To: design team. Subject: kick-off, 100 mm servo motor

Our dealers sell motors to builders of packaging and handling machines. They need a synchronous servo motor that fits the common 100 mm mounting and gives 9 N m at standstill, 7 N m at 3,000 rpm (2.2 kW) and 24 N m for short peaks. We plan 3,000 a year. Shorter versions will follow and should share as many parts as possible. This is a middle-priced product: cost counts, but not ahead of the ratings.

**Must fit**
- Flange 100 mm square, pilot 95 j6, four 9 mm holes on a 115 mm circle.
- Plain shaft end 19 k6 x 40, with an M6 centre hole.
- Our inverter: 400 V mains, 540 V link, 8 A rms lasting, 24 A rms peak. It reads EnDat with sine tracks at 5 V, and trips on a PTC input.
- Existing cables with M23 plugs, power and signal apart. The fitter must be able to choose which way they leave.

**Limits**
- At most 300 mm long behind the flange face, and 100 mm high over the shaft's axis with connectors. Except on the connectors' side, the body stays within the flange's square.
- At most 9.5 kg.

**Duty**
- Belt pull of 730 N at the middle of the shaft end, with 150 N pushing inward, at 3,000 rpm. Bearing life 20,000 hours.
- Ambient 0 to 40 °C, bolted to a machine plate, no forced cooling. Insulation class F.
- IP65, shaft included.
- Smooth running at low speed.
- Position known at power-up over at least 3,000 turns, so that machines need no homing.
- No holding brake.

**Service**
- A dealer's workshop must be able to change the position sensor without drawing the rotor.

Processes and suppliers are open.

---

**What the ratings ask for**

Three cases size the motor. Standstill at 9 N m and running at 7 N m set the heat. The 24 N m peak sets the magnetic circuit and everything that holds the stator. The belt's 730 N sets the front bearing: it acts 20 mm before the flange face.

The inverter's 8 A means at least 9 / 8 = 1.13 N m per ampere when hot. Its 540 V link caps the line voltage near 380 V rms, so I can't simply add turns.

**Getting the torque into a 100 mm square**

The body is 99 mm over its flats, with recessed corners for the mounting bolts. Four M6 screws hold the front shield beside the bore. Their threads have 2.0 mm of wall to the recess and about 2.4 mm to the 91 mm bore, through which the stator goes in. That fixes the stack at 90 mm, so torque must come from length: 120 mm.

I choose ten poles and twelve slots, with one coil round each tooth. Six poles would carry more flux each: the yoke would grow from 3.4 to 5.6 mm at the slots' middles and take some 2 mm from slots about 12 mm deep. The price of ten poles is 250 Hz at 3,000 rpm, hence 0.35 mm stator sheet.

Each coil has 32 turns of 1.0 mm wire, four coils in series. With an estimated 1.12 mWb a pole and a winding factor of 0.92, the flux linkage is 128 x 0.92 x 1.12 mWb = 0.132 Wb. That gives 1.5 x 5 x 0.132 x √2 = 1.40 N m/A cold, and about 1.26 with hot magnets. Standstill then takes about 7.2 A. At 3,000 rpm the winding makes about 254 V between lines, under the link's limit, but the drop under load is still to be added.

**A rotor that doesn't cog**

Twelve slots and ten poles cog 60 times a turn, every 6 degrees. Three rows of magnets, each turned 2 degrees against the last, cancel the main part. Skewed magnets would do the same but are dearer to grind. Instead, one rotor sheet carries three pairs of key notches, and each pack takes a different pair on the shaft's two keys.

The magnets are NdFeB, 3 mm thick in the middle and 1 mm at the edges, bonded on and wrapped in 0.3 mm of glass band. This leaves 0.7 mm of air to the stator. Aluminium rings at both ends carry the band's edges and take balancing putty.

**Losing heat without a fan**

A phase has 36 m of wire, about 1.14 ohm hot. At 7 N m and 5.6 A the copper loses 3 x 1.14 x 5.6² = 107 W. Iron, seal and bearings add an estimated 80 W. At an estimated 2.7 W/K to plate and air, the housing comes to about 110 °C in a 40 °C room. I expect the winding at about 126 °C, since epoxy fills the slots and covers the coil ends. Three PTC beads trip at 140 °C.

**Holding a steel stack in hot aluminium**

The housing is heated to 180 °C and shrunk on, 0.09 to 0.22 mm tight. Warming to 110 °C takes away 90 mm x 11 x 10⁻⁶ x 90 K = 0.09 mm, so the loosest pair has no grip left. A tighter fit is no answer: 0.22 / 90 x 69 GPa is already up to 169 MPa in the housing, about the least yield guaranteed for 6063-T6. Two 4 mm dowels in a notch of the stack therefore take the torque, about 270 N each at 24 N m.

**Bearings for the belt**

The bearings' middles lie 180 mm apart, and the belt pulls 42 mm before the front one. It carries 730 x 222 / 180 = 900 N, the rear one 170 N. A 6206 (19.5 kN) gives (19.5 / 0.9)³ million turns, or about 56,000 hours. A 6205 (14 kN) would reach about 21,000 hours, with nothing left for rotor weight and magnetic pull.

The front bearing locates the shaft, so the shaft end stays put and about 0.18 mm of unequal growth goes to the rear. Warm aluminium lets go of the outer ring, so a steel keeper clamps it endwise. The inward 150 N passes through the shaft's circlip and this keeper. The rear 6203 floats, pressed by a 120 N wave washer, with an O-ring round it against creeping.

The C45 shaft is lightly loaded: at the 18.4 mm relief behind the shaft end, the belt bends it with 14.6 N m, or 24 MPa. Peak torque adds 20 MPa of twist; tripled for the notch, that is 126 MPa, half of C45's fatigue strength. The seal's track runs at 4.7 m/s, so it is induction hardened to 55 HRC before grinding.

**Knowing the angle**

I buy an optical multiturn encoder that counts 4,096 turns. Its taper sits in the shaft's tail. Bolting its case down rigidly would put run-out and thermal growth on its small bearings. A folded stainless spring of 0.4 mm holds it only against turning. Slots in the spring trim the commutation by 3 degrees either way.

**Cases that suit several lengths**

The housing is an extrusion, sawn to 242 mm and bored in one chucking, so that the shields and the stator share an axis. A die-cast pot would need draft: one degree over 242 mm is 4.2 mm a side, and each length would need its own tool. Both shields and the cover are A380 die castings, drafted and evenly walled. Their tools can serve every length.

Over a million stator sheets a year justify a progressive die, and 720,000 rotor sheets a compound die. End rings are moulded in PPS. Slot liners and wedges are cut from plastic profiles, so a shorter stack needs only a shorter cut. The shaft is turned, hardened at the seal's track and ground.

**Leads, plugs and sealing**

A ring-shaped circuit board joins the twelve coils and the star point. Three 1.5 mm² leads go from it to the power receptacle. A tube on the rear shield walls the leads off from the rotor. The earth lead has its own screw under the cover.

The encoder's lead comes ready made. Its plug, about 15 mm across the corners, passes a sleeve with a 16 mm bore. The bought M23 elbows turn on their necks and are locked by set screws. O-rings seal shields, cover and necks, gaskets seal the receptacles' feet, and a 30 x 47 x 7 lip seal runs on the shaft.

**Order of assembly and service**

The wound stator goes into the hot housing from the front, up to a step, and is potted. The rear shield, earth lead and receptacles follow while the bore is open. The rotor, already in the front shield, is then guided in on a fixture, because its magnets pull hard. The encoder and cover follow, then the rating plate, heat labels and dust caps.

To change the encoder, the workshop removes the cover, the plug, the central screw and four spring screws. The taper still holds, so the encoder's shaft has an M6 jacking thread. A 4 mm steel pin, 50 mm long, is stood on the bottom of the motor shaft's tapped hole, and an M6 screw driven against it presses the taper off without loading the encoder's bearings. The manual names both. The rotor stays in.

**Check against the brief**

- Torque: 7 N m is met by calculation at 5.6 A. 9 N m takes 7.2 of the inverter's 8 A, but its heat is open (see class F); a heat run must confirm them. The 24 N m peak needs an estimated 21 A, since the iron begins to saturate: to be tested.
- Mounting, shaft end and plugs: met, with pilot 95 j6, 9 mm holes on 115 mm, 19 k6 x 40 with M6, and M23.
- Size: met, at 270 of 300 mm behind the flange face and 90.5 of 100 mm over the axis. The body is 99 mm wide, or 99.4 mm over its labels.
- Mass: about 8.2 of 9.5 kg estimated, to be weighed.
- Bearing life: met for fatigue, at 56,000 hours against 20,000; 150 N of push beside 900 N adds nothing. Grease life in a hot housing is to be tested.
- Class F: about 126 °C against 155 °C at 7 N m. At standstill the copper alone loses 177 W. At the worst angle one phase takes 118 W of it and, scaled from 7 N m, nears 158 °C: a miss, unless its neighbours draw off enough to keep it under the trip at 140 °C. That must be worked out, then tested; if it fails, the stack must grow.
- IP65 and smooth running: to be tested.
- Position: met, 4,096 turns against 3,000, read by EnDat at 5 V.
- No holding brake: met, none is fitted.
- Cable direction: met. The elbows stand 49 mm apart, so with plugs 26 mm across each is barred from about 32 degrees either side of the other. The line between them runs at about 44 degrees to the shaft, so forward, back and both sides stay free as long as both cables leave the same way: the plugs then lie 34 or 35 mm apart, and need 26.
- Encoder change: met for access, with the rotor in place. A 1:10 taper holds itself, so the encoder's shaft has a jacking thread to press it off. Loosening it without harm is still to be tested.
- Shared parts: met for shields, cover, sheets, end rings and encoder. Housing, shaft, keys, liners and wedges change with length, and so do the magnets, since three shorter packs need shorter ones.
- Cost: not costed; to be priced before release.

The housing runs near 110 °C and burns a hand that touches it, so a hot-surface label is glued to each side. The encoder is ordered for 115 °C, as is common for its kind. That is only 5 K above my estimate, without its own 1 W, so its temperature must be worked out and the heat run is to measure the encoder too. Where people can reach the motor, the manual also demands a guard on the machine that lets air through, and the heat run must include one.

Two weak spots stay open. The tightest shrink fit leaves no margin to yield, least of all in the cold or at the dowel holes: the housing must be bored to suit the measured sheets. The loosest shrink fit relies on the dowels when hot: their pressure on the notch and the stack's heat path must be worked out. The front screws' counterbores nick the pilot in four places, but leave nearly nine tenths of it to centre the motor.

design.py (build123d, millimetres) builds the pieces and their assembly, and ends with product, the parts list, where each made piece names the folder of its shop programs. Its other words: bodies: what moves as one, the first standing still; joins: how the copies of a body hold; joints: a tree, each at 0 in the pose drawn; flexible: thin and springy; cables: drawn only; order: each copy with the way it comes from, and how far; show: about six seconds of the product at work; stands: false if it is held, hung or bolted down; mounted: what a wall, door or bench holds; carries: the load of its use; yearly: how many are made in a year; spec: the ratings, loads, sizes and flows of such a product; drives: what moves each axis; tools: tool points with their payload; tolerances: datums, sizes and fits that matter, by piece. Part 1 of 3:

FILE: design.py
"""Ten-pole synchronous servo motor, frame 100, 9 N m at standstill, with a multiturn encoder.

Round pieces are built about their own z axis. A station is a distance behind the flange face;
"across" points to the far side and "up" to the receptacles, both from the shaft's axis.
"""

import functools
import math

from build123d import *


LEAD_IN = 0.5  # chamfer of bores, spigots and seats
O_RING_CORD = 1.5
O_GROOVE_DEPTH = 1.15  # squeezes the cord by 21%
O_GROOVE_WIDTH = 2.1
SPIGOT_PLAY = 0.06  # on the diameter

# Flange: IEC 60072-1 FF115, pilot 95 j6
FLANGE = 100
FLANGE_THICK = 8
FLANGE_CORNER_D = 134
FLANGE_BLEND = 4
AXIS_HEIGHT = FLANGE / 2
PILOT_D = 95
PILOT_BAND = (-0.009, 0.013)  # j6; a band gives the lower and the upper limit, from the size as drawn
PILOT_HIGH = 3
BOLT_CIRCLE = 115
BOLT_HOLE, BOLT_HOLE_CHAMFER = 9, 0.4
TIE_ACROSS = 26.5  # the screws that hold both shields
TIE_UP = 43.4
TIE_PLACES = [(a * TIE_ACROSS, b * TIE_UP) for a, b in ((1, 1), (-1, 1), (-1, -1), (1, -1))]
FACE_SCREW_HOLE = 6.6
FACE_SCREW_SINK_D = 11
FACE_SCREW_SINK = 4.3

# Front shield
OUTSIDE_DRAFT = 1.5
POCKET_DRAFT = 3
RECESS_D = 87
POCKET_D = 84
POCKET_FLOOR = 10
RIBS = 8
RIB_WIDTH = 2.2
RIB_TOP = 3
HUB_D = 54
HUB_FACE = 1
SEAL_D, SEAL_WIDTH = 47, 7
SEAL_AT = 1.5
SEAL_STOP_D = 43
FRONT_WEB_BACK = 14  # also the front bearing's shoulder
FRONT_RELIEF_D = 55  # keeps the shoulder off the inner ring
FRONT_RELIEF = 1.2
FRONT_BOSS_D = 71
FRONT_SPIGOT_D = 91
FRONT_SPIGOT_END = 17
FRONT_SPIGOT_INSIDE = 83
FRONT_GROOVE_AT = 12
GUSSET_WIDTH = 2.5

# Bearings: bore, outside, width, ball, number of balls
FRONT_BEARING = (30, 62, 16, 9.5, 9)  # 6206, locates the shaft
REAR_BEARING = (17, 40, 12, 6.7, 8)  # 6203, floats
FRONT_BEARING_END = FRONT_WEB_BACK + FRONT_BEARING[2]
FRONT_SEAT_D = FRONT_BEARING[1] - 0.02  # K7; warm aluminium lets go of it, so a keeper plate clamps the ring endwise
FRONT_BOSS_END = FRONT_BEARING_END - 0.2  # the ring stands proud, and the plate dishes by so much to press it with about 5 kN
KEEPER_D, KEEPER_BORE, KEEPER_THICK = 72, 55, 3
KEEPER_SCREW_RADIUS, KEEPER_HOLE, KEEPER_EAR_D = 36, 4.5, 11
KEEPER_LUG, KEEPER_THREAD_DEPTH = 8, 10.5
REAR_SEAT_D = REAR_BEARING[1] + 0.03  # F6: still 0.015 loose at -20 C
REAR_SEAT_BAND = (-0.005, 0.011)
REAR_BEARING_AT = 196
REAR_BEARING_END = REAR_BEARING_AT + REAR_BEARING[2]
FRONT_CLIP_GROOVE, FRONT_CLIP_SLOT, FRONT_CLIP_THICK = 28.6, 1.6, 1.5  # DIN 471
REAR_CLIP_GROOVE, REAR_CLIP_SLOT, REAR_CLIP_THICK = 16.2, 1.1, 1  # DIN 471
WAVE_WASHER_HIGH = 2  # 3.65 free, so it presses with 120 N

# Housing
HOUSING = 99  # over the flats, and over the roots of the corner recesses
HOUSING_FLAT = 63
HOUSING_END = 250
HOUSING_LENGTH = HOUSING_END - FLANGE_THICK
HOUSING_EDGE = 0.8
HOUSING_ROOT = 2.5
REAR_SPIGOT_D = 88  # the housing's bore behind the stator
FACE_THREAD_DEPTH = 14
REAR_THREAD_DEPTH = 9.5
TOP_THREAD_DEPTH, TOP_DRILL_DEPTH = 3.9, 4.6  # blind, since they lie outside the gaskets
LEAD_HOLE = 17
STATOR_PINS = (57, 147)  # stations of two dowels in the underside, which clock the stator and take its torque
PIN_D, PIN_LENGTH, PIN_SUNK = 4, 6, 0.3

# Receptacles: M23 x 1, flange holes on a 19.8 square
POWER_AT = (190, -17)  # station, across
SIGNAL_AT = (225, 17)
SWIVEL = -30
BASE = 26
BASE_THICK = 2.8
BASE_PITCH = 19.8
BASE_HOLES = [(a * BASE_PITCH / 2, b * BASE_PITCH / 2) for a in (-1, 1) for b in (-1, 1)]
NECK_D, NECK_TOP = 22, 16
NECK_PLAY = 0.04
NECK_SEAL_AT = 12.7
LOCK_UP, LOCK_D, LOCK_LENGTH = 9, 2.5, 3  # the set screw that holds the elbow on its neck
LOCK_FLOOR_D = 19.2  # the neck's groove for it
ELBOW_FOOT, ELBOW_SEAM = 6, 11.5
ELBOW_D = 26
ELBOW_HIGH = 41
ELBOW_BORE = 19
BARREL_UP = 26.5
BARREL_THREAD = 23
BARREL_END = 39.5
CAP_FROM = 22
INSERT_FROM, INSERT_TO = 14, 25
GASKET_D, GASKET_BORE, GASKET_THICK = 23.5, 17, 1
GASKET_SEAT = 0.8
SLEEVE_WALL, SLEEVE_LENGTH, SLEEVE_SLANT = 0.5, 17, 23  # lines the housing's hole, and is cut on the slant of its bore
SLEEVE_TOPS = (7, 1.5)  # over the housing; the encoder lead's sleeve sits deeper, and lines the rear shield's window too
POWER_PINS = {"U": (-4, 4), "V": (4, 4), "W": (-4, -4), "PE": (4, -4),
              "T1": (-7, 1.3), "T2": (-7, -1.3), "spare 1": (7, 1.3), "spare 2": (7, -1.3)}

# Rating plate
PLATE_LENGTH, PLATE_WIDTH, PLATE_THICK = 88, 23, 0.5
PLATE_CORNER = 2
PLATE_AT = (156, 19)  # station, across
RIVET_PITCH = 80
RIVET_D = 2
RIVET_CLEAR = 2.3
RIVET_HOLE_DEPTH = 5

# Hot-surface labels, one on each side
HEAT_LABEL_WIDE, HEAT_LABEL_HIGH, HEAT_LABEL_THICK = 50, 43.3, 0.2  # thin, to stay within the flange's square
HEAT_LABEL_AT = 130

# Rear shield, from the housing's rear face
REAR_FLANGE = 8
REAR_SPIGOT_LENGTH = 8
REAR_GROOVE_AT = -5.2
CUP_D = 85.4
CHAMBER_D, CHAMBER_DRAFT = 79, 1.6
MOUTH_D, MOUTH_DEPTH = 80, 6.5
REAR_SEAT = REAR_BEARING_END + WAVE_WASHER_HIGH - HOUSING_END  # the wave washer's seat
FLOOR_FRONT, FLOOR_BACK = -40, -36.5
FLOOR_HOLE = 31
REAR_BOSS_D, GUARD_BORE = 47.5, 43
GUARD_END = 179 - HOUSING_END  # the boss runs on into the potting's bore: it walls the leads off from the rotor, and guides the bearing in
SEAT_LEAD_IN, SEAT_FROM = 2.5, REAR_BEARING_AT - 0.5 - HOUSING_END
CREEP_GROOVE_AT = REAR_BEARING_AT + 5 - HOUSING_END  # its O-ring keeps the floating bearing from creeping round
CREEP_GROOVE_DEPTH = 1.3  # a light squeeze of 12%, and greased: it drags with a quarter of the wave washer's push
REAR_GUSSETS, REAR_GUSSET_RADIUS, REAR_GUSSET_TIP = 6, 29, -52
PAD_RADIUS, PAD_SPREAD, PAD_TOP = 35.2, 11, -18  # two screws, so many degrees off the middle, hold each ear of the encoder spring
PAD_INSIDE, PAD_WIDE, PAD_THICK = 31.4, 21, 6
PAD_DRAFT = 2.5
EARTH_RADIUS, EARTH_ANGLE, EARTH_BOSS_D = 34, 148, 8.6  # as high as the pads, so that it is reached under the cover
EARTH_WAY_ANGLE, EARTH_WAY_D = 114, 8.5  # a hole in the floor that passes the earth lead with its terminal
WINDOW_D = 18  # passes the encoder lead with its plug on
REAR_SCREW_HOLE, REAR_SCREW_SINK_D, REAR_SCREW_SINK = 4.5, 7.5, 4.2

# Rear cover, from the rear shield's back
COVER_AT = HOUSING_END + REAR_FLANGE
COVER_D = 94
COVER_HIGH = 12
COVER_EDGE = 2
COVER_WALL = 2.5
COVER_SPIGOT_LENGTH = 6
COVER_INSIDE_D = 73
COVER_GROOVE_AT = -4
COVER_SCREW_RADIUS, COVER_SCREW_ANGLE = 43.7, 22.5
COVER_SCREW_HOLE, COVER_NOTCH, COVER_SCREW_SEAT = 3.4, 6.6, 5
COVER_THREAD_DEPTH = 5.8
PRY_WIDE, PRY_HIGH, PRY_FROM = 8, 1.5, 43  # notches for a blade, at top and bottom of the rim's foot

# Stator: 12 slots, a coil of 32 turns of 1.0 mm wire on each tooth, insulated to class F
STATOR_SHEET, STATOR_LAMINATIONS = 0.35, 343  # thin, since ten poles make 250 Hz
STACK_AT = 47
STACK = STATOR_LAMINATIONS * STATOR_SHEET
STACK_END = STACK_AT + STACK
STATOR_D, STATOR_BORE = 90, 54
SHRINK_FIT = 0.1  # centres the stack and carries its heat, and the dowels take the torque
STATOR_BAND, STATOR_SEAT_BAND = (0, 0.095), (-0.025, 0.01)  # a new die cuts the drawn size and wears larger; the seat is K7
NOTCH_ANGLE, NOTCH_WIDE, NOTCH_DEEP = 270, PIN_D + 0.1, 2  # behind a tooth; slides over the dowels, and is filled by the potting
TEETH = 12
TOOTH_PITCH = 360 / TEETH
TOOTH_WIDTH = 6.5
SHOE_BACK, YOKE_FACE = 28.4, 40.25  # the one along the slot, the other along the tooth
SLOT_MOUTH = 2.6  # as wide as the lane that the winding needle has between two coils
SLOT_CORNER = 0.4
PEG_ANGLES = (0, 150, 210)  # uneven, so that end rings and board fit one way only
PEG_AT, PEG_HOLE, PEG_D, PEG_LENGTH = 41.8, 2.1, 2, 2.5
LINER, LINER_CORNER = 0.5, 0.25  # its wall, and its inner radius
LINER_OVERHANG = 3  # the creepage at the stack's ends
LINER_GAP = SLOT_MOUTH + 0.2  # between its lips, which keep out of the needle's way
WEDGE_WIDE, WEDGE_WALL, WEDGE_HIGH = 7.1, 0.6, 12  # laps each lip, for 3 of creepage from wire to iron; its web parts the coils
RING_WALL_D, RING_WALL_HIGH = 86, 10  # the end ring's outer wall
CHEEK_INSIDE, CHEEK_FACE, CHEEK_HIGH = 27.3, 29.3, 8
SADDLE_CORNER, SADDLE_WALL = 1.75, 1.5
CAP_DRAFT, RING_DRAFT = 0.6, 1  # inside and outside
BOARD_PEG_HIGH = 4  # enters the board before the wire ends do
WIRE, WIRE_OVER = 1, 1.094  # bare, and the most over its enamel
LAYERS = (9, 9, 9, 5)  # turns, nested; two more would fit beside the needle's lane
WIRE_END = (40.8, 4)  # along the tooth and to each side: both ends stand in grooves of the end ring's wall
WIRE_GROOVE, WIRE_END_FROM, WIRE_END_TO = 1.1, 7, 12.8  # over the stack
BOARD_AT = STACK_END + RING_WALL_HIGH
BOARD_D, BOARD_BORE, BOARD_THICK = 86, 56, 1.6
PAD_HOLE = 2
COIL_PAD = (WIRE_END[0] - 0.3, WIRE_END[1])  # set in, since a wire end can stray only to its groove's open side
LEAD_PAD_RADIUS = 39.5
PHASE_ANGLES = {"U": 45, "V": 105, "W": 165}  # the lead pads lie round the power receptacle's hole
SENSOR_TEETH = {"U": 8, "V": 10, "W": 0}  # one bead on a coil of each phase
SENSOR_D, SENSOR_LENGTH, SENSOR_NOTCH = 2.2, 6, 3
POTTING_FRONT, POTTING_REAR, BOND_LINE = 11, 14, 0.02  # over the stack; it covers the board and its joints too
POWER_LEAD_D, SENSOR_LEAD_D = 2.6, 1

# Shaft: end 19 k6 x 40, centre hole DIN 332-D M6
SHAFT_END_FIT, SHAFT_END_BAND = 0.01, (-0.008, 0.005)  # k6
SHAFT_END_D, SHAFT_END_LENGTH = 19 + SHAFT_END_FIT, 40
SHAFT_END_CHAMFER, SHAFT_END_BLEND = 0.8, 1
COLLAR_CHAMFER = (1.2, 1.5)  # radial, axial
SEAL_TRACK_D = 29.95  # under the journal, so that the bearing passes without scoring it
JOURNAL_FIT, JOURNAL_BAND = 0.01, (-0.008, 0.001)  # k5 in front, and within k6 at the rear
UNDERCUT_DEPTH, UNDERCUT_WIDTH = 0.3, 2
CENTRE_MOUTH, CENTRE_BORE, CENTRE_BORE_DEPTH = 9.6, 6.4, 5
CENTRE_THREAD_DEPTH, CENTRE_DRILL_DEPTH = 16, 21
MARK_RADIUS, MARK_D = 6.8, 3  # the rotor's zero mark, in line with a keyway and a pole
ROTOR_TURN = 50  # where the mark stands
SHOULDER_D = 37
CORE_PLAY = 0.04  # the packs slide on cold over two keys, and are bonded
FRONT_RING_BORE, REAR_RING_BORE = 32, 28  # each balance ring is pressed only onto a short step of its own
RING_FIT = 0.08  # the aluminium rings lose 0.03 of it when hot
KEY, KEY_LENGTH, KEYWAY_DEEP, KEY_NOTCH_DEEP = 5, 110, 3, 2.3  # DIN 6885, two opposite for balance
KEYWAY_WIDE, KEY_NOTCH_WIDE = KEY - 0.02, KEY + 0.04  # P9 in the shaft, and a sliding fit in the packs
REAR_SHOULDER_D = 23
SHAFT_TAIL = 214
TAPER_D, TAPER_DEPTH = 9.25, 11  # 1:10 encoder taper
TAIL_THREAD_DEPTH, TAIL_DRILL_DEPTH = 22, 25

# Rotor: three rows of ten magnets, each row turned a third of the cogging period
POLES = 10
POLE_PITCH = 360 / POLES
ROWS, ROW_SKEW = 3, 2
ROTOR_SHEET, LAMINATIONS_A_ROW = 0.5, 80
KEY_NOTCHES = (3 * POLE_PITCH + ROW_SKEW, 0, 2 * POLE_PITCH - ROW_SKEW)  # each pack takes another pair of notches, which sets its skew
CORE_D, CORE_BORE = 46, 30
POLE_RIB_WIDTH, POLE_RIB_HIGH = 1.2, 0.6  # the ribs between the magnets
MAGNET_SPAN, MAGNET_CROWN, MAGNET_EDGE = 32.4, 3, 1
ROW_LENGTH = LAMINATIONS_A_ROW * ROTOR_SHEET
CORE_END = STACK_AT + ROWS * ROW_LENGTH
MAGNET_LENGTH = ROW_LENGTH - 0.3  # so that three rows fit on a stack that comes out short
ROTOR_D = CORE_D + 2 * MAGNET_CROWN
BAND, BAND_LAP = 0.3, 4
RING_THICK = 6
RING_HOLES, RING_HOLE_D, RING_HOLE_CIRCLE = 12, 4, 43  # take the balancing putty
SHOULDER_END = STACK_AT - RING_THICK
CORE_RELIEF = 1  # between the front ring's step and the packs
CORE_SEAT_END = CORE_END - 0.3  # so that the rear ring bears on the packs
RING_SEAT_END = CORE_END + RING_THICK + 2

# Encoder, from its front face, and its spring
SPRING_AT = 218.5
SPRING_THICK, SPRING_BEND = 0.4, 1.6  # about 100 N/mm sideways, 15 N/mm along the shaft and 2400 N m/rad in turning
SPRING_BORE = 42
LEG_INSIDE, LEG_WIDE = 29.3, 24
EAR_AT, EAR_D = HOUSING_END + PAD_TOP, 77
SPRING_SLOT_ANGLE = 6  # trims the commutation
SPRING_HOLE = 3.4
ENCODER_AT = 221
ENCODER_D, ENCODER_LENGTH = 56, 32.5
FOOT_AT, FOOT_LONG, FOOT_PITCH, FOOT_THREAD = 11.5, 7, 11, 7.5  # two flats on its side take the spring's other legs
ENCODER_DECK = 20.5
ENCODER_SHAFT_D = 14
ENCODER_SCREW_AT = 244
JACK_D, JACK_DEPTH = 6, 10  # M6, cut into the 5.3 bore, so that the M5 screw still passes; it presses the taper off
SOCKET_ACROSS, SOCKET_TOP = -16, 30.5
PLUG_SIZE = (5, 14, 14)
PLUG_AT, PLUG_GRIP = 25.1, 0.04

UPRIGHT = (Align.CENTER, Align.CENTER, Align.MIN)


def polar(radius, angle):
    return radius * math.cos(math.radians(angle)), radius * math.sin(math.radians(angle))


def lean(height, angle):
    return height * math.tan(math.radians(angle))


def half_section(*corners, plane=Plane.XZ):
    """A closed outline through (radius, z) corners; a third number rounds that corner."""
    with BuildSketch(plane) as section:
        Polygon(*[corner[:2] for corner in corners], align=None)
        for corner in corners:
            if len(corner) == 3:
                fillet(section.vertices().sort_by_distance((*corner[:2], 0))[0], corner[2])
    return section.sketch


def o_ring_groove(radius, start, depth=O_GROOVE_DEPTH):
    """The corners of an O-ring groove in a spigot, toward +z; with a negative depth, in a bore."""
    root = radius - depth
    return [(radius, start), (root, start), (root, start + O_GROOVE_WIDTH), (radius, start + O_GROOVE_WIDTH)]


def drilled(d, depth, thread=None, thread_depth=0):
    """The half section of a blind hole with a 140 degree point, going down from z = 0."""
    mouth = [(thread / 2, 0), (thread / 2, -thread_depth), (d / 2, -thread_depth)] if thread else [(d / 2, 0)]
    return half_section((0, 0), *mouth, (d / 2, -depth), (0, -depth - lean(d / 2, 20)))


def blind_hole(d, depth, thread=None, thread_depth=0):
    with BuildPart() as hole:
        revolve(drilled(d, depth, thread, thread_depth), Axis.Z)
    return hole.part


# ---------------------------------------------------------------- the case


def flange_outline():
    with BuildSketch() as outline:
        Rectangle(FLANGE, FLANGE)
        Circle(FLANGE_CORNER_D / 2, mode=Mode.INTERSECT)
        fillet(outline.vertices(), FLANGE_BLEND)
    return outline.sketch


def housing_outline():
    """Four flats, and a recess at each corner that clears the mounting bolts."""
    with BuildSketch() as outline:
        Rectangle(HOUSING, HOUSING_FLAT)
        Rectangle(HOUSING_FLAT, HOUSING)
        Circle(HOUSING / 2 - 0.1)
        fillet([v for v in outline.vertices() if math.hypot(v.X, v.Y) < HOUSING / 2], HOUSING_ROOT)
        fillet([v for v in outline.vertices() if max(abs(v.X), abs(v.Y)) > HOUSING / 2 - 0.01], HOUSING_EDGE)
    return outline.sketch


def gusset(inner, outer, foot, tip):
    """A drafted three-cornered rib along +x, from the height foot to the height tip."""
    with BuildPart() as rib:
        with BuildSketch(Plane.XY.offset(foot)):
            with Locations(((inner + outer) / 2, 0)):
                Rectangle(outer - inner, GUSSET_WIDTH + 2 * lean(abs(tip - foot), 2))
        with BuildSketch(Plane.XY.offset(tip)):
            with Locations((inner + 0.5, 0)):
                Rectangle(0.6, GUSSET_WIDTH)
        loft()
    return rib.part


def front_pocket():
    """The room between two of the front shield's ribs."""
    depth = POCKET_FLOOR - RIB_TOP
    draft = lean(depth, POCKET_DRAFT)
    with BuildPart() as pocket:
        revolve(half_section(
            (HUB_D / 2, RIB_TOP), (POCKET_D / 2, RIB_TOP), (POCKET_D / 2 - draft, POCKET_FLOOR),
            (HUB_D / 2 + draft, POCKET_FLOOR)), Axis.Z, 360 / RIBS)
        with BuildPart(mode=Mode.PRIVATE) as rib:
            extrude(half_section(
                (-RIB_WIDTH / 2, RIB_TOP), (RIB_WIDTH / 2, RIB_TOP), (RIB_WIDTH / 2 + draft, POCKET_FLOOR),
                (-RIB_WIDTH / 2 - draft, POCKET_FLOOR), plane=Plane.YZ), POCKET_D, dir=(1, 0, 0))
        with PolarLocations(0, 2, angular_range=2 * 360 / RIBS):
            add(rib.part, mode=Mode.SUBTRACT)
        fillet([edge for edge in pocket.edges() if edge.center().Z > RIB_TOP + 0.1], 1)
    return pocket.part


KEEPER_SCREWS = [polar(KEEPER_SCREW_RADIUS, 45 + 90 * k) for k in range(4)]


def front_ribs(lug_top=FRONT_BOSS_END):
    """Behind the web: four gussets, and between them four lugs for the keeper plate's screws"""
    with BuildPart() as ribs:
        with PolarLocations(0, 4):
            add(gusset(FRONT_BOSS_D / 2 - 1.5, FRONT_SPIGOT_INSIDE / 2 + 0.5, FRONT_WEB_BACK - 1, FRONT_BOSS_END - 1))
        with BuildSketch(Plane.XY.offset(lug_top)):
            with PolarLocations(KEEPER_SCREW_RADIUS + 1, 4, start_angle=45):
                SlotCenterToCenter(2, KEEPER_LUG)
        extrude(amount=FRONT_WEB_BACK - 1 - lug_top, taper=-2)
    return ribs.part


@functools.cache
def make_front_shield():
    """Origin: the middle of the flange face."""
    bearing, spigot, hub, boss = FRONT_SEAT_D / 2, (FRONT_SPIGOT_D - SPIGOT_PLAY) / 2, HUB_D / 2, FRONT_BOSS_D / 2
    seal_stop, relief = SEAL_AT + SEAL_WIDTH, FRONT_WEB_BACK - FRONT_RELIEF
    with BuildPart() as shield:
        with BuildSketch(Plane.XY.offset(FLANGE_THICK)):
            add(flange_outline())
        extrude(amount=-FLANGE_THICK, taper=OUTSIDE_DRAFT)
        Cylinder(RECESS_D / 2 + 1, FLANGE_THICK, align=UPRIGHT, mode=Mode.SUBTRACT)
        # pilot, spigot, web and hub
        revolve(half_section(
            (RECESS_D / 2, -PILOT_HIGH), (PILOT_D / 2 - LEAD_IN, -PILOT_HIGH), (PILOT_D / 2, LEAD_IN - PILOT_HIGH), (PILOT_D / 2, FLANGE_THICK),
            (spigot, FLANGE_THICK), *o_ring_groove(spigot, FRONT_GROOVE_AT), (spigot, FRONT_SPIGOT_END - LEAD_IN), (spigot - LEAD_IN, FRONT_SPIGOT_END),
            (FRONT_SPIGOT_INSIDE / 2, FRONT_SPIGOT_END), (FRONT_SPIGOT_INSIDE / 2 - 0.3, FRONT_WEB_BACK, 1),
            (boss + lean(FRONT_BOSS_END - FRONT_WEB_BACK, 2), FRONT_WEB_BACK, 1.5), (boss, FRONT_BOSS_END),
            (bearing + LEAD_IN, FRONT_BOSS_END), (bearing, FRONT_BOSS_END - LEAD_IN),
            (bearing, FRONT_WEB_BACK), (FRONT_RELIEF_D / 2, FRONT_WEB_BACK), (FRONT_RELIEF_D / 2, relief), (SEAL_STOP_D / 2, relief),
            (SEAL_STOP_D / 2, seal_stop), (SEAL_D / 2, seal_stop), (SEAL_D / 2, HUB_FACE + LEAD_IN), (SEAL_D / 2 + LEAD_IN, HUB_FACE),
            (hub - 0.6, HUB_FACE), (hub - 0.3, RIB_TOP), (RECESS_D / 2, RIB_TOP)), Axis.Z)
        with PolarLocations(0, RIBS):
            add(front_pocket(), mode=Mode.SUBTRACT)
        add(front_ribs())
        with Locations(*[(x, y, FRONT_BOSS_END) for x, y in KEEPER_SCREWS]):
            add(blind_hole(3.3, KEEPER_THREAD_DEPTH + 1.5, 4, KEEPER_THREAD_DEPTH), mode=Mode.SUBTRACT)
        with PolarLocations(BOLT_CIRCLE / 2, 4, start_angle=45):
            Cylinder(BOLT_HOLE / 2, FLANGE_THICK, align=UPRIGHT, mode=Mode.SUBTRACT)
            Cone(BOLT_HOLE / 2 + BOLT_HOLE_CHAMFER, BOLT_HOLE / 2, BOLT_HOLE_CHAMFER, align=UPRIGHT, mode=Mode.SUBTRACT)
        with Locations(*[(x, y, -PILOT_HIGH) for x, y in TIE_PLACES]):
            Cylinder(FACE_SCREW_HOLE / 2, PILOT_HIGH + FLANGE_THICK, align=UPRIGHT, mode=Mode.SUBTRACT)
            Cylinder(FACE_SCREW_SINK_D / 2, PILOT_HIGH + FACE_SCREW_SINK, align=UPRIGHT, mode=Mode.SUBTRACT)
    return shield.part


def make_bearing_keeper():
    """Clamps the front bearing's outer ring against its shoulder."""
    with BuildPart() as keeper:
        with BuildSketch() as flat:
            Circle(KEEPER_D / 2)
            with Locations(*KEEPER_SCREWS):
                Circle(KEEPER_EAR_D / 2)
            fillet([v for v in flat.vertices() if abs(math.hypot(v.X, v.Y) - KEEPER_D / 2) < 0.01 and abs(v.Y) > 1], 3)
            Circle(KEEPER_BORE / 2, mode=Mode.SUBTRACT)
            with Locations(*KEEPER_SCREWS):
                Circle(KEEPER_HOLE / 2, mode=Mode.SUBTRACT)
        extrude(amount=KEEPER_THICK)
    return keeper.part


# Holes in the housing's top, as (across, distance from its front face)
LEAD_HOLES = [(across, station - FLANGE_THICK) for station, across in (POWER_AT, SIGNAL_AT)]
BASE_THREADS = [(x + a, z + b) for x, z in LEAD_HOLES for a, b in BASE_HOLES]
RIVET_HOLES = [(PLATE_AT[1], PLATE_AT[0] - FLANGE_THICK + side * RIVET_PITCH / 2) for side in (-1, 1)]


@functools.cache
def make_housing():
    """Origin: the middle of the front face. The stator goes in from the front, up to the step."""
    front, seat, rear = FRONT_SPIGOT_D / 2, STATOR_D / 2, REAR_SPIGOT_D / 2
    seat_from, seat_to = STACK_AT - FLANGE_THICK, STACK_END - FLANGE_THICK
    on_top = lambda places: [Location((x, HOUSING / 2, z), (-90, 0, 0)) for x, z in places]
    with BuildPart() as housing:
        extrude(housing_outline(), HOUSING_LENGTH)
        revolve(half_section(
            (0, 0), (front + LEAD_IN, 0), (front, 3 * LEAD_IN), (front, seat_from - 3), (seat, seat_from - 1), (seat, seat_to), (rear, seat_to),
            (rear, HOUSING_LENGTH - 3 * LEAD_IN), (rear + LEAD_IN, HOUSING_LENGTH), (0, HOUSING_LENGTH)), Axis.Z, mode=Mode.SUBTRACT)
        with Locations(*[Location((x, y, 0), (180, 0, 0)) for x, y in TIE_PLACES]):
            add(blind_hole(5, FACE_THREAD_DEPTH + 3, 6, FACE_THREAD_DEPTH), mode=Mode.SUBTRACT)
        with Locations(*[(x, y, HOUSING_LENGTH) for x, y in TIE_PLACES]):
            add(blind_hole(3.3, REAR_THREAD_DEPTH + 1.5, 4, REAR_THREAD_DEPTH), mode=Mode.SUBTRACT)
        with Locations(*on_top(LEAD_HOLES)):
            Cylinder(LEAD_HOLE / 2, HOUSING / 2, mode=Mode.SUBTRACT)
        with Locations(*on_top(BASE_THREADS)):
            add(blind_hole(2.05, TOP_DRILL_DEPTH, 2.5, TOP_THREAD_DEPTH), mode=Mode.SUBTRACT)
        with Locations(*on_top(RIVET_HOLES)):
            add(blind_hole(RIVET_D, RIVET_HOLE_DEPTH), mode=Mode.SUBTRACT)
        with Locations(*[Location((0, -HOUSING / 2, station - FLANGE_THICK), (-90, 0, 0)) for station in STATOR_PINS]):
            Cylinder(PIN_D / 2, PIN_LENGTH, align=UPRIGHT, mode=Mode.SUBTRACT)  # H7
    return housing.part


COVER_SCREWS = [polar(COVER_SCREW_RADIUS, COVER_SCREW_ANGLE + 90 * k) for k in range(4)]
PADS = [polar(PAD_RADIUS, middle + side * PAD_SPREAD) for middle in (0, 180) for side in (-1, 1)]
EARTH_PLACE, EARTH_WAY = polar(EARTH_RADIUS, EARTH_ANGLE), polar(EARTH_RADIUS, EARTH_WAY_ANGLE)
WINDOW_AT = (SIGNAL_AT[1], SIGNAL_AT[0] - HOUSING_END)


def rear_shield_bosses():
    """Ribs round the bearing; against the chamber's wall, two pads for the encoder spring and the earth boss"""
    deep = 2 * (CHAMBER_D / 2 - PAD_INSIDE)
    with BuildPart() as bosses:
        with BuildSketch(Plane.XY.offset(PAD_TOP)):
            with PolarLocations(CHAMBER_D / 2, 2):
                RectangleRounded(deep, PAD_WIDE, 2)
            with PolarLocations(EARTH_RADIUS + deep / 4, 1, start_angle=EARTH_ANGLE):
                SlotCenterToCenter(deep / 2, EARTH_BOSS_D)
        extrude(amount=FLOOR_BACK - PAD_TOP, taper=-PAD_DRAFT)
        Cylinder(CHAMBER_D / 2 + 1, -2 * FLOOR_FRONT, mode=Mode.INTERSECT)
        with PolarLocations(0, REAR_GUSSETS):
            add(gusset(REAR_BOSS_D / 2 - 1, REAR_GUSSET_RADIUS, FLOOR_FRONT + 1, REAR_GUSSET_TIP))
    return bosses.part


def rear_shield_cores():
    """Pockets from the front, which keep the walls of the pads and the earth boss even"""
    with BuildPart() as cores:
        with BuildSketch(Plane.XY.offset(PAD_TOP - PAD_THICK)):
            with PolarLocations(PADS[0][0], 2):
                SlotCenterToCenter(2 * PADS[1][1], 3.8, rotation=90)
            with Locations(EARTH_PLACE):
                Circle(4.4 / 2)
        extrude(amount=FLOOR_FRONT - PAD_TOP + PAD_THICK, taper=-PAD_DRAFT)
    return cores.part


@functools.cache
def make_rear_shield():
    """Origin: the middle of the face that lies on the housing. A cup: bearing in its floor, encoder inside."""
    bearing, spigot, boss, mouth = REAR_SEAT_D / 2, (REAR_SPIGOT_D - SPIGOT_PLAY) / 2, REAR_BOSS_D / 2, MOUTH_D / 2
    mouth_floor, funnel = REAR_FLANGE - MOUTH_DEPTH, SEAT_FROM - SEAT_LEAD_IN
    with BuildPart() as shield:
        extrude(housing_outline(), REAR_FLANGE, taper=OUTSIDE_DRAFT)
        Cylinder(spigot - 1, REAR_FLANGE, align=UPRIGHT, mode=Mode.SUBTRACT)
        revolve(half_section(
            (GUARD_BORE / 2, GUARD_END, 0.8), (boss, GUARD_END, 0.8), (boss + lean(FLOOR_FRONT - GUARD_END, OUTSIDE_DRAFT), FLOOR_FRONT, 1.5),
            (CUP_D / 2 - lean(-REAR_SPIGOT_LENGTH - FLOOR_FRONT, OUTSIDE_DRAFT), FLOOR_FRONT, 3), (CUP_D / 2, -REAR_SPIGOT_LENGTH),
            (spigot - LEAD_IN, -REAR_SPIGOT_LENGTH), (spigot, LEAD_IN - REAR_SPIGOT_LENGTH), *o_ring_groove(spigot, REAR_GROOVE_AT), (spigot, REAR_FLANGE),
            (mouth + LEAD_IN, REAR_FLANGE), (mouth, REAR_FLANGE - 2 * LEAD_IN), (mouth, mouth_floor), (CHAMBER_D / 2, mouth_floor),
            (CHAMBER_D / 2 - lean(mouth_floor - FLOOR_BACK, CHAMBER_DRAFT), FLOOR_BACK, 1.5), (FLOOR_HOLE / 2, FLOOR_BACK), (FLOOR_HOLE / 2, REAR_SEAT),
            (bearing, REAR_SEAT), *reversed(o_ring_groove(bearing, CREEP_GROOVE_AT, -CREEP_GROOVE_DEPTH)), (bearing, SEAT_FROM),
            (GUARD_BORE / 2 - lean(funnel - GUARD_END, POCKET_DRAFT), funnel)), Axis.Z)
        add(rear_shield_bosses())
        add(rear_shield_cores(), mode=Mode.SUBTRACT)
        with Locations(*[(x, y, PAD_TOP) for x, y in PADS]):
            Cylinder(3 / 2, 2 * PAD_THICK, mode=Mode.SUBTRACT)  # M3
        with Locations((*EARTH_PLACE, PAD_TOP)):
            Cylinder(4 / 2, 2 * PAD_THICK, mode=Mode.SUBTRACT)  # M4
        with Locations((*EARTH_WAY, FLOOR_FRONT)):
            Cylinder(EARTH_WAY_D / 2, FLOOR_BACK - FLOOR_FRONT + 2, align=UPRIGHT, mode=Mode.SUBTRACT)
        with Locations(*[(x, y, REAR_FLANGE) for x, y in COVER_SCREWS]):
            add(blind_hole(2.5, COVER_THREAD_DEPTH + 1.2, 3, COVER_THREAD_DEPTH), mode=Mode.SUBTRACT)
        with Locations(*[(x, y, REAR_FLANGE) for x, y in TIE_PLACES]):
            CounterBoreHole(REAR_SCREW_HOLE / 2, REAR_SCREW_SINK_D / 2, REAR_SCREW_SINK, REAR_FLANGE)
        with Locations(Location((WINDOW_AT[0], 0, WINDOW_AT[1]), (-90, 0, 0))):
            Cylinder(WINDOW_D / 2, HOUSING / 2, align=UPRIGHT, mode=Mode.SUBTRACT)
    return shield.part


def cover_pockets(start):
    """Four pockets that keep the rim's walls even, and four notches for the screw heads"""
    wider = lean(-start, POCKET_DRAFT)
    with BuildPart() as pockets:
        with BuildSketch(Plane.XY.offset(start)) as outline:
            Circle(COVER_D / 2 - COVER_WALL + 0.3 + wider)
            Circle(MOUTH_D / 2 + 0.9 - wider, mode=Mode.SUBTRACT)
            with PolarLocations(COVER_SCREW_RADIUS, 4, start_angle=COVER_SCREW_ANGLE):
                Rectangle(2 * COVER_NOTCH, COVER_NOTCH + 2 * (COVER_WALL - wider), mode=Mode.SUBTRACT)
            fillet(outline.vertices(), 1.2 + wider)
        extrude(amount=COVER_HIGH - COVER_WALL - 1 - start, taper=POCKET_DRAFT)
        with BuildSketch(Plane.XY.offset(COVER_SCREW_SEAT)):
            with PolarLocations(COVER_SCREW_RADIUS + 3, 4, start_angle=COVER_SCREW_ANGLE):
                SlotCenterToCenter(6, COVER_NOTCH)
        extrude(amount=COVER_HIGH, taper=-POCKET_DRAFT)
    return pockets.part


def pry_notches(start):
    with BuildPart() as notches:
        with BuildSketch(Plane.XY.offset(PRY_HIGH)):
            with PolarLocations(PRY_FROM, 2, start_angle=90):
                Rectangle(PRY_WIDE, PRY_WIDE, align=(Align.MIN, Align.CENTER))
        extrude(amount=start - PRY_HIGH, taper=-POCKET_DRAFT)
    return notches.part


@functools.cache
def make_rear_cover():
    """Origin: the middle of the face that lies on the rear shield."""
    rim, spigot, inside, roof = COVER_D / 2, (MOUTH_D - SPIGOT_PLAY) / 2, COVER_INSIDE_D / 2, COVER_HIGH - COVER_WALL
    with BuildPart() as cover:
        revolve(half_section(
            (0, COVER_HIGH), (0, roof), (inside - lean(roof + COVER_SPIGOT_LENGTH, POCKET_DRAFT), roof, 1.5), (inside, -COVER_SPIGOT_LENGTH),
            (spigot - LEAD_IN, -COVER_SPIGOT_LENGTH), (spigot, LEAD_IN - COVER_SPIGOT_LENGTH), *o_ring_groove(spigot, COVER_GROOVE_AT), (spigot, 0),
            (rim, 0), (rim - lean(COVER_HIGH, OUTSIDE_DRAFT), COVER_HIGH, COVER_EDGE)), Axis.Z)
        add(cover_pockets(0), mode=Mode.SUBTRACT)
        with Locations(*COVER_SCREWS):
            Cylinder(COVER_SCREW_HOLE / 2, COVER_SCREW_SEAT, align=UPRIGHT, mode=Mode.SUBTRACT)
        add(pry_notches(0), mode=Mode.SUBTRACT)
    return cover.part


def make_rating_plate():
    with BuildPart() as plate:
        with BuildSketch():
            RectangleRounded(PLATE_LENGTH, PLATE_WIDTH, PLATE_CORNER)
            with GridLocations(RIVET_PITCH, 0, 2, 1):
                Circle(RIVET_CLEAR / 2, mode=Mode.SUBTRACT)
        extrude(amount=PLATE_THICK)
    return plate.part


def make_heat_label():
    """Origin: the middle of the glued side; the tip points along +y."""
    across, up = HEAT_LABEL_WIDE / 2, HEAT_LABEL_HIGH / 2
    with BuildPart() as label:
        extrude(half_section((-across, -up, 3), (across, -up, 3), (0, up, 3), plane=Plane.XY), HEAT_LABEL_THICK, dir=(0, 0, 1))
    return label.part


def make_receptacle_gasket():
    with BuildPart() as gasket:
        with BuildSketch():
            Circle(GASKET_D / 2)
            Circle(GASKET_BORE / 2, mode=Mode.SUBTRACT)
        extrude(amount=GASKET_THICK)
    return gasket.part


# ---------------------------------------------------------------- the stator


TOOTH_ANGLES = [k * TOOTH_PITCH for k in range(TEETH)]
SLOT_ANGLES = [angle + TOOTH_PITCH / 2 for angle in TOOTH_ANGLES]


def turned(place, angle):
    return tuple(Vector(*place).rotate(Axis.Z, angle))[:2]


def both_sides(*corners):
    """Corners on one side of the x axis, and back along the other."""
    return [*corners, *[(c[0], -c[1], *c[2:]) for c in reversed(corners) if c[1]]]


def slot_side(inset, gap, radius):
    """Half of a slot's wall, about +x, set in by inset: the lip under the shoe, the tooth's flank, and the yoke up to the slot's middle."""
    half, flank, lip = math.radians(TOOTH_PITCH / 2), TOOTH_WIDTH / 2 + inset, SHOE_BACK + inset
    return [
        (lip, -gap / 2), (lip, (flank - lip * math.sin(half)) / math.cos(half), *radius),
        (*turned((YOKE_FACE - inset, flank), -TOOTH_PITCH / 2), *radius), ((YOKE_FACE - inset) / math.cos(half), 0)]


def slot_corners():
    """One slot, about +x, from inside the bore to the yoke and back."""
    return both_sides((STATOR_BORE / 2 - 2, -SLOT_MOUTH / 2), *slot_side(0, SLOT_MOUTH, [SLOT_CORNER]))


def make_stator_lamination():
    with BuildPart() as lamination:
        with BuildSketch():
            Circle((STATOR_D + SHRINK_FIT) / 2)
            Circle(STATOR_BORE / 2, mode=Mode.SUBTRACT)
            with PolarLocations(0, TEETH, start_angle=TOOTH_PITCH / 2):
                add(half_section(*slot_corners(), plane=Plane.XY), mode=Mode.SUBTRACT)
            with PolarLocations(STATOR_D / 2, 1, start_angle=NOTCH_ANGLE):
                RectangleRounded(2 * NOTCH_DEEP, NOTCH_WIDE, SLOT_CORNER, mode=Mode.SUBTRACT)
            with Locations(*[polar(PEG_AT, angle) for angle in PEG_ANGLES]):
                Circle(PEG_HOLE / 2, mode=Mode.SUBTRACT)  # for the stacking pins, and then the end rings' pegs
        extrude(amount=STATOR_SHEET)
    return lamination.part


def liner_section():
    """One wall lines the whole slot, and is open only at its mouth."""
    outside, inside = [both_sides(*slot_side(inset, LINER_GAP, [LINER_CORNER + LINER - inset])) for inset in (0, LINER)]
    return half_section(*outside, *reversed(inside), plane=Plane.XY)


def make_slot_liner():
    """Origin: the shaft's axis, in the middle of the stack. It is pinched a little to go in, and springs against the slot's walls."""
    with BuildPart() as liner:
        extrude(liner_section(), STACK / 2 + LINER_OVERHANG, both=True)
    return liner.part


def wedge_section():
    foot, top = SHOE_BACK + LINER, SHOE_BACK + LINER + WEDGE_WALL
    return half_section(
        *both_sides((foot, -WEDGE_WIDE / 2), (top, -WEDGE_WIDE / 2), (top, -WEDGE_WALL / 2), (foot + WEDGE_HIGH, -WEDGE_WALL / 2)), plane=Plane.XY)


def make_slot_wedge():
    """Origin as the liner's. Pushed in endwise after winding, it shuts the liner."""
    with BuildPart() as wedge:
        extrude(wedge_section(), STACK / 2 + LINER_OVERHANG, both=True)
    return wedge.part


def ring_wall():
    """The end ring's outer wall, which backs the liners' ends and the coils."""
    with BuildSketch() as wall:
        Circle(RING_WALL_D / 2)
        RegularPolygon(YOKE_FACE, TEETH, major_radius=False, rotation=TOOTH_PITCH / 2, mode=Mode.SUBTRACT)
    return wall.sketch


def ring_cheek():
    """The cheek on a tooth's shoe; its wings back the liners' lips, and leave the wedges their way."""
    tip, root = slot_side(0, LINER_GAP, [])[:2]
    wing = [turned(corner, TOOTH_PITCH / 2) for corner in ((CHEEK_INSIDE, tip[1]), tip, root)]
    return half_section(*both_sides((CHEEK_INSIDE, TOOTH_WIDTH / 4), *wing, (CHEEK_FACE, TOOTH_WIDTH / 2))[::-1], plane=Plane.XY)


WIRE_ENDS = [(WIRE_END[0], side * WIRE_END[1]) for side in (-1, 1)]


def wire_grooves():
    """Two grooves in the wall behind a tooth."""
    with BuildSketch(Plane.XY.offset(WIRE_END_FROM - WIRE)) as grooves:
        with Locations(*[(x - WIRE / 2, y) for x, y in WIRE_ENDS]):
            SlotCenterToCenter(WIRE, WIRE_GROOVE)
    return grooves.sketch


def board_pegs():
    with BuildPart() as pegs:
        with Locations(*[(*polar(PEG_AT, angle), RING_WALL_HIGH) for angle in PEG_ANGLES]):
            Cone(PEG_D / 2, PEG_D / 2 - lean(BOARD_PEG_HIGH, CAP_DRAFT), BOARD_PEG_HIGH, align=UPRIGHT)
        chamfer(pegs.edges().group_by(Axis.Z)[-1], 0.4)
    return pegs.part


@functools.cache
def make_end_ring():
    """Origin: the shaft's axis, on the stack's end face. One moulding caps all twelve teeth, holds the wire ends and seats the board."""
    high = LINER_OVERHANG + SADDLE_CORNER + LINER
    with BuildPart() as tooth:
        # the saddle that the wire is wound over, cored from below
        saddle = half_section(*both_sides((0, -TOOTH_WIDTH / 2), (high, -TOOTH_WIDTH / 2, SADDLE_CORNER)), plane=Plane.XY)
        extrude(Plane((CHEEK_FACE - LEAD_IN, 0, 0), x_dir=(0, 0, 1), z_dir=(1, 0, 0)) * saddle, YOKE_FACE - CHEEK_FACE + 2 * LEAD_IN, dir=(1, 0, 0))
        extrude(ring_cheek(), CHEEK_HIGH, dir=(0, 0, 1), taper=CAP_DRAFT)
        with BuildSketch():
            with Locations(((CHEEK_FACE + YOKE_FACE) / 2, 0)):
                RectangleRounded(YOKE_FACE - CHEEK_FACE - 1, TOOTH_WIDTH - 2 * SADDLE_WALL, 1)
        extrude(amount=high - SADDLE_WALL, taper=POCKET_DRAFT, mode=Mode.SUBTRACT)
    with BuildPart() as ring:
        slope = lean(RING_WALL_HIGH, RING_DRAFT)
        Cone(RING_WALL_D / 2, RING_WALL_D / 2 - slope, RING_WALL_HIGH, align=UPRIGHT)
        with BuildSketch():
            RegularPolygon(YOKE_FACE, TEETH, major_radius=False, rotation=TOOTH_PITCH / 2)
        extrude(amount=RING_WALL_HIGH, taper=-CAP_DRAFT, mode=Mode.SUBTRACT)
        with PolarLocations(0, TEETH):
            add(tooth.part)
        grooves = [Rot(0, 0, angle) * face for angle in TOOTH_ANGLES for face in wire_grooves().faces()]
        extrude(grooves, RING_WALL_HIGH, taper=-CAP_DRAFT, mode=Mode.SUBTRACT)
        add(board_pegs())
        with Locations(*[polar(PEG_AT, angle) for angle in PEG_ANGLES]):
            Cylinder(PEG_D / 2, PEG_LENGTH, align=(Align.CENTER, Align.CENTER, Align.MAX))
        chamfer(ring.edges().group_by(Axis.Z)[0], 0.3)
    return ring.part


def wound(section):
    """The ring that a section (along the tooth, from its middle) makes on its way round a tooth."""
    half, corner = STACK / 2 + LINER_OVERHANG, TOOTH_WIDTH / 2 - SADDLE_CORNER
    bend = Axis((0, corner, half), (1, 0, 0))
    with BuildPart() as ring:
        extrude(section, half, dir=(0, 0, 1))
        revolve(Pos(0, 0, half) * section, bend, 90)
        extrude((Pos(0, 0, half) * section).rotate(bend, 90), corner, dir=(0, -1, 0))
        mirror(about=Plane.XZ)
        mirror(about=Plane.XY)
    return ring.part


COIL_TO, COIL_INSIDE = YOKE_FACE - LINER, TOOTH_WIDTH / 2 + LINER


def turn_at(layer, turn):
    """The middle of a turn, along the tooth and off its middle; turns count from the yoke."""
    return COIL_TO - WIRE_OVER * (turn + (1 + layer % 2) / 2), COIL_INSIDE + WIRE_OVER * (0.5 + layer * math.sin(math.radians(60)))


def coil_corners(scalloped):
    """The coil's section, from the yoke over the turns that lie outside to the shoe."""
    r, top = WIRE_OVER / 2, len(LAYERS) - 1
    outside = [turn_at(top, k) for k in range(LAYERS[top])] + [turn_at(top - 1, k) for k in range(LAYERS[top] + 1, LAYERS[top - 1])]
    crests = [(x + along * r, y + off * r) for x, y in outside for along, off in ((0.45, 1), (-0.45, 1), (-1, 0.4))]
    if not scalloped:
        step = 3 * LAYERS[top]
        crests = [(COIL_TO, crests[0][1]), (crests[step - 1][0], crests[0][1]), crests[step], (crests[-1][0], crests[-2][1])]
    (first, _), (second, bulge) = turn_at(0, LAYERS[0] - 1), turn_at(1, LAYERS[1] - 1)
    return [(first - r, COIL_INSIDE), (COIL_TO - LINER_CORNER, COIL_INSIDE), (COIL_TO, COIL_INSIDE + LINER_CORNER),
            (COIL_TO, outside[0][1] - r), *crests, (second - r, bulge)]

@functools.cache
def make_coil():
    """Origin: the shaft's axis, in the middle of the stack."""
    low, high = STACK / 2 + WIRE_END_FROM, STACK / 2 + WIRE_END_TO
    with BuildPart() as coil:
        add(wound(half_section(*coil_corners(True), plane=Plane.XY)))
        for x, y in WIRE_ENDS:
            with BuildLine() as way:
                FilletPolyline((x - 2, y, low), (x, y, low), (x, y, high), radius=0.6)
            with BuildSketch(Plane((x, y, high))):
                Circle(WIRE / 2)
            sweep(path=way.line)
    return coil.part


# Each bead lies in the slot's rear end, between the wedge's web and the outer layer of its coil
SENSOR_PLACES = [turned((COIL_TO - SENSOR_D / 2, -turn_at(len(LAYERS) - 1, 0)[1] - (WIRE_OVER + SENSOR_D) / 2), TOOTH_ANGLES[tooth])
                 for tooth in SENSOR_TEETH.values()]
LEAD_PADS = {phase: polar(LEAD_PAD_RADIUS, angle) for phase, angle in PHASE_ANGLES.items()}


def board_outline():
    """A ring, with notches for the end ring's pegs and the thermistors' leads."""
    notches = [(polar(PEG_AT, angle), PEG_D + 0.2) for angle in PEG_ANGLES] + [(place, SENSOR_NOTCH) for place in SENSOR_PLACES]
    with BuildSketch() as outline:
        Circle(BOARD_D / 2)
        Circle(BOARD_BORE / 2, mode=Mode.SUBTRACT)
        for (x, y), wide in notches:
            SlotCenterPoint((1.1 * x, 1.1 * y), (x, y), wide, mode=Mode.SUBTRACT)
    return outline.sketch


def make_phase_board():
    with BuildPart() as board:
        with BuildSketch():
            add(board_outline())
            with Locations(*[turned(pad, angle) for angle in TOOTH_ANGLES for pad in both_sides(COIL_PAD)], *LEAD_PADS.values()):
                Circle(PAD_HOLE / 2, mode=Mode.SUBTRACT)
        extrude(amount=BOARD_THICK)
    return board.part


def make_thermistor():
    with BuildPart() as bead:
        Cylinder(SENSOR_D / 2, SENSOR_LENGTH, align=(Align.CENTER, Align.CENTER, Align.MAX))
        fillet(bead.edges().sort_by(Axis.Z)[0], 0.8)
    return bead.part


@functools.cache
def make_potting():
    """Origin: the middle of the stack. Resin, cast under vacuum between the housing and a mandrel in the bore:
    it fills the slots, their mouths and the dowels' notch, and covers the coil ends and the board."""
    half, bore, board = STACK / 2, STATOR_BORE / 2, STACK / 2 + RING_WALL_HIGH
    front, seat, rear = [d / 2 - BOND_LINE for d in (FRONT_SPIGOT_D, STATOR_D, REAR_SPIGOT_D)]
    ends = (Pos(0, 0, half), Pos(0, 0, -half) * Rot(180, 0, 0))
    with BuildPart() as room:  # what one wound tooth and the slot beside it take up
        add(wound(half_section((CHEEK_FACE, TOOTH_WIDTH / 2), (CHEEK_FACE, TOOTH_WIDTH / 4), (YOKE_FACE, TOOTH_WIDTH / 4), (YOKE_FACE, coil_corners(False)[4][1]),
                               *coil_corners(False)[5:], (CHEEK_FACE, COIL_INSIDE), plane=Plane.XY)))
        with Locations((CHEEK_FACE, 0)):
            Box(YOKE_FACE - CHEEK_FACE, TOOTH_WIDTH, STACK + 2 * (LINER_OVERHANG + LINER), align=(Align.MIN, Align.CENTER, Align.CENTER))
        for end in ends:
            extrude(end * ring_cheek(), CHEEK_HIGH)
        with Locations(*[(x, y, board) for x, y in WIRE_ENDS]):
            Cylinder(WIRE / 2, WIRE_END_TO - RING_WALL_HIGH, align=UPRIGHT)
    with BuildPart() as lining:
        outside, inside = [both_sides(*slot_side(inset, LINER_GAP, radius)) for inset, radius in ((0, []), (LINER, [LINER_CORNER]))]
        extrude(half_section(*outside, *reversed(inside), plane=Plane.XY), half + LINER_OVERHANG, both=True)
        add(make_slot_wedge())
    with BuildPart() as potting:
        revolve(half_section(
            (bore, -half - POTTING_FRONT), (front, -half - POTTING_FRONT), (front, -half - 3), (seat, -half - 1), (seat, -half), (bore, -half)), Axis.Z)
        revolve(half_section((bore, half), (rear, half), (rear, half + POTTING_REAR), (bore, half + POTTING_REAR)), Axis.Z)
        with BuildSketch():
            with PolarLocations(0, TEETH, start_angle=TOOTH_PITCH / 2):
                add(half_section(*both_sides((bore - 2, -SLOT_MOUTH / 2), *slot_side(0, SLOT_MOUTH, [])), plane=Plane.XY))
            with PolarLocations(STATOR_D / 2, 1, start_angle=NOTCH_ANGLE):
                RectangleRounded(2 * (NOTCH_DEEP - BOND_LINE), NOTCH_WIDE, SLOT_CORNER)
            Circle(seat, mode=Mode.INTERSECT)
            Circle(bore, mode=Mode.SUBTRACT)
        extrude(amount=half, both=True)
        for end in ends:
            extrude(end * ring_wall(), RING_WALL_HIGH, mode=Mode.SUBTRACT)
            add(end * board_pegs(), mode=Mode.SUBTRACT)
        extrude(Pos(0, 0, board) * board_outline(), BOARD_THICK, mode=Mode.SUBTRACT)
        with PolarLocations(0, TEETH):
            add(room.part, mode=Mode.SUBTRACT)
        with PolarLocations(0, TEETH, start_angle=TOOTH_PITCH / 2):
            add(lining.part, mode=Mode.SUBTRACT)
        with Locations(*[(x, y, half + LINER_OVERHANG - SENSOR_LENGTH) for x, y in SENSOR_PLACES]):
            Cylinder(SENSOR_D / 2 + BOND_LINE, POTTING_REAR + SENSOR_LENGTH, align=UPRIGHT, mode=Mode.SUBTRACT)  # the beads and their leads
        with Locations(*[(x, y, board) for x, y in LEAD_PADS.values()]):
            Cylinder(POWER_LEAD_D / 2, POTTING_REAR, align=UPRIGHT, mode=Mode.SUBTRACT)
        with Locations(*[Location((0, PIN_SUNK - HOUSING / 2, station - STACK_AT - half), (-90, 0, 0)) for station in STATOR_PINS]):
            add(make_stator_pin(), mode=Mode.SUBTRACT)
    return potting.part


# ---------------------------------------------------------------- the rotor

FRONT_JOURNAL_D = FRONT_BEARING[0] + JOURNAL_FIT
FRONT_CLIP_AT = FRONT_WEB_BACK - FRONT_CLIP_SLOT
CORE_SEAT_D = CORE_BORE - CORE_PLAY
CORE_SEAT_AT = STACK_AT - CORE_RELIEF
FRONT_STEP_D, REAR_STEP_D = FRONT_RING_BORE + RING_FIT, REAR_RING_BORE + RING_FIT
KEY_AT, KEY_FLOOR = (STACK_AT + CORE_END) / 2, CORE_SEAT_D / 2 - KEYWAY_DEEP
REAR_JOURNAL_D = REAR_BEARING[0] + JOURNAL_FIT
CENTRE_CONE_DEPTH = (CENTRE_MOUTH - CENTRE_BORE) / 2 / math.tan(math.radians(30))


def sunk(d, bottom_d, start, width):
    """The corners of a groove in a shaft, toward +z."""
    return [(d / 2, start), (bottom_d / 2, start), (bottom_d / 2, start + width), (d / 2, start + width)]


@functools.cache
def make_shaft():
    """Origin: the shoulder behind the shaft end, which lies in the flange face."""
    nose, end, collar, core, journal = -SHAFT_END_LENGTH, SHAFT_END_D / 2, SEAL_TRACK_D / 2, CORE_SEAT_D / 2, REAR_JOURNAL_D / 2
    undercut = lambda d, start: sunk(d, d - 2 * UNDERCUT_DEPTH, start, UNDERCUT_WIDTH)
    front_step, rear_step = FRONT_STEP_D / 2, REAR_STEP_D / 2
    taper_end, tail_drill = SHAFT_TAIL - TAPER_DEPTH, SHAFT_TAIL - TAIL_DRILL_DEPTH
    with BuildPart() as shaft:
        revolve(half_section(
            # shaft end, collar for the seal, front journal
            (CENTRE_MOUTH / 2, nose), (end - SHAFT_END_CHAMFER, nose), (end, nose + SHAFT_END_CHAMFER), *undercut(SHAFT_END_D, -UNDERCUT_WIDTH)[:2],
            (end - UNDERCUT_DEPTH, 0, SHAFT_END_BLEND), (collar - COLLAR_CHAMFER[0], 0), (collar, COLLAR_CHAMFER[1]), (collar, FRONT_CLIP_AT),
            *sunk(FRONT_JOURNAL_D, FRONT_CLIP_GROOVE, FRONT_CLIP_AT, FRONT_CLIP_SLOT)[1:], *undercut(FRONT_JOURNAL_D, FRONT_BEARING_END - UNDERCUT_WIDTH)[:3],
            # shoulder, the front ring's step, seat of the core, the rear ring's step, rear journal
            (SHOULDER_D / 2, FRONT_BEARING_END), (SHOULDER_D / 2, SHOULDER_END), (front_step, SHOULDER_END, 0.4), (front_step, CORE_SEAT_AT - LEAD_IN),
            (front_step - LEAD_IN, CORE_SEAT_AT), *sunk(CORE_SEAT_D, CORE_SEAT_D - 2 * UNDERCUT_DEPTH, CORE_SEAT_AT, CORE_RELIEF)[1:],
            (core, CORE_SEAT_END - LEAD_IN), (core - LEAD_IN, CORE_SEAT_END), (rear_step, CORE_SEAT_END), (rear_step, RING_SEAT_END - 3 * LEAD_IN),
            (rear_step - LEAD_IN, RING_SEAT_END), (REAR_SHOULDER_D / 2, RING_SEAT_END), (REAR_SHOULDER_D / 2, REAR_BEARING_AT),
            *undercut(REAR_JOURNAL_D, REAR_BEARING_AT)[1:], *sunk(REAR_JOURNAL_D, REAR_CLIP_GROOVE, REAR_BEARING_END, REAR_CLIP_SLOT),
            (journal, SHAFT_TAIL - 2 * LEAD_IN), (journal - LEAD_IN, SHAFT_TAIL),
            # encoder taper, with M5 behind it
            (TAPER_D / 2 + LEAD_IN, SHAFT_TAIL), (TAPER_D / 2 - 0.04, SHAFT_TAIL - 0.8), (TAPER_D / 2 - TAPER_DEPTH / 20, taper_end), (5 / 2, taper_end),
            (5 / 2, SHAFT_TAIL - TAIL_THREAD_DEPTH), (4.2 / 2, SHAFT_TAIL - TAIL_THREAD_DEPTH), (4.2 / 2, tail_drill), (0, tail_drill - lean(4.2 / 2, 20)),
            # centre hole, M6
            (0, nose + CENTRE_DRILL_DEPTH + lean(5 / 2, 20)), (5 / 2, nose + CENTRE_DRILL_DEPTH),
            (5 / 2, nose + CENTRE_THREAD_DEPTH), (6 / 2, nose + CENTRE_THREAD_DEPTH),
            (6 / 2, nose + CENTRE_BORE_DEPTH), (CENTRE_BORE / 2, nose + CENTRE_BORE_DEPTH), (CENTRE_BORE / 2, nose + CENTRE_CONE_DEPTH)), Axis.Z)
        with Locations((MARK_RADIUS, 0, nose)):
            Cone(MARK_D / 2, 0, MARK_D / 2, align=UPRIGHT, mode=Mode.SUBTRACT)
        with BuildSketch(*[Plane((side * KEY_FLOOR, 0, KEY_AT), x_dir=(0, 0, 1), z_dir=(side, 0, 0)) for side in (-1, 1)]):
            SlotCenterToCenter(KEY_LENGTH - KEY, KEYWAY_WIDE)
        extrude(amount=KEY, mode=Mode.SUBTRACT)
    return shaft.part


def make_rotor_key():
    """The underside lies on z = 0, and the length along x."""
    with BuildPart() as key:
        with BuildSketch():
            SlotOverall(KEY_LENGTH, KEY)
        extrude(amount=KEY)
        chamfer(key.edges().filter_by(Axis.Z, reverse=True), 0.3)
    return key.part


def make_rotor_lamination():
    with BuildPart() as lamination:
        with BuildSketch():
            Circle(CORE_D / 2)
            with PolarLocations(CORE_D / 2, POLES, start_angle=POLE_PITCH / 2):
                RectangleRounded(2 * POLE_RIB_HIGH, POLE_RIB_WIDTH, 0.25)
            Circle(CORE_BORE / 2, mode=Mode.SUBTRACT)
            for angle in KEY_NOTCHES:
                RectangleRounded(CORE_BORE + 2 * KEY_NOTCH_DEEP, KEY_NOTCH_WIDE, 0.3, rotation=angle, mode=Mode.SUBTRACT)
        extrude(amount=ROTOR_SHEET)
    return lamination.part
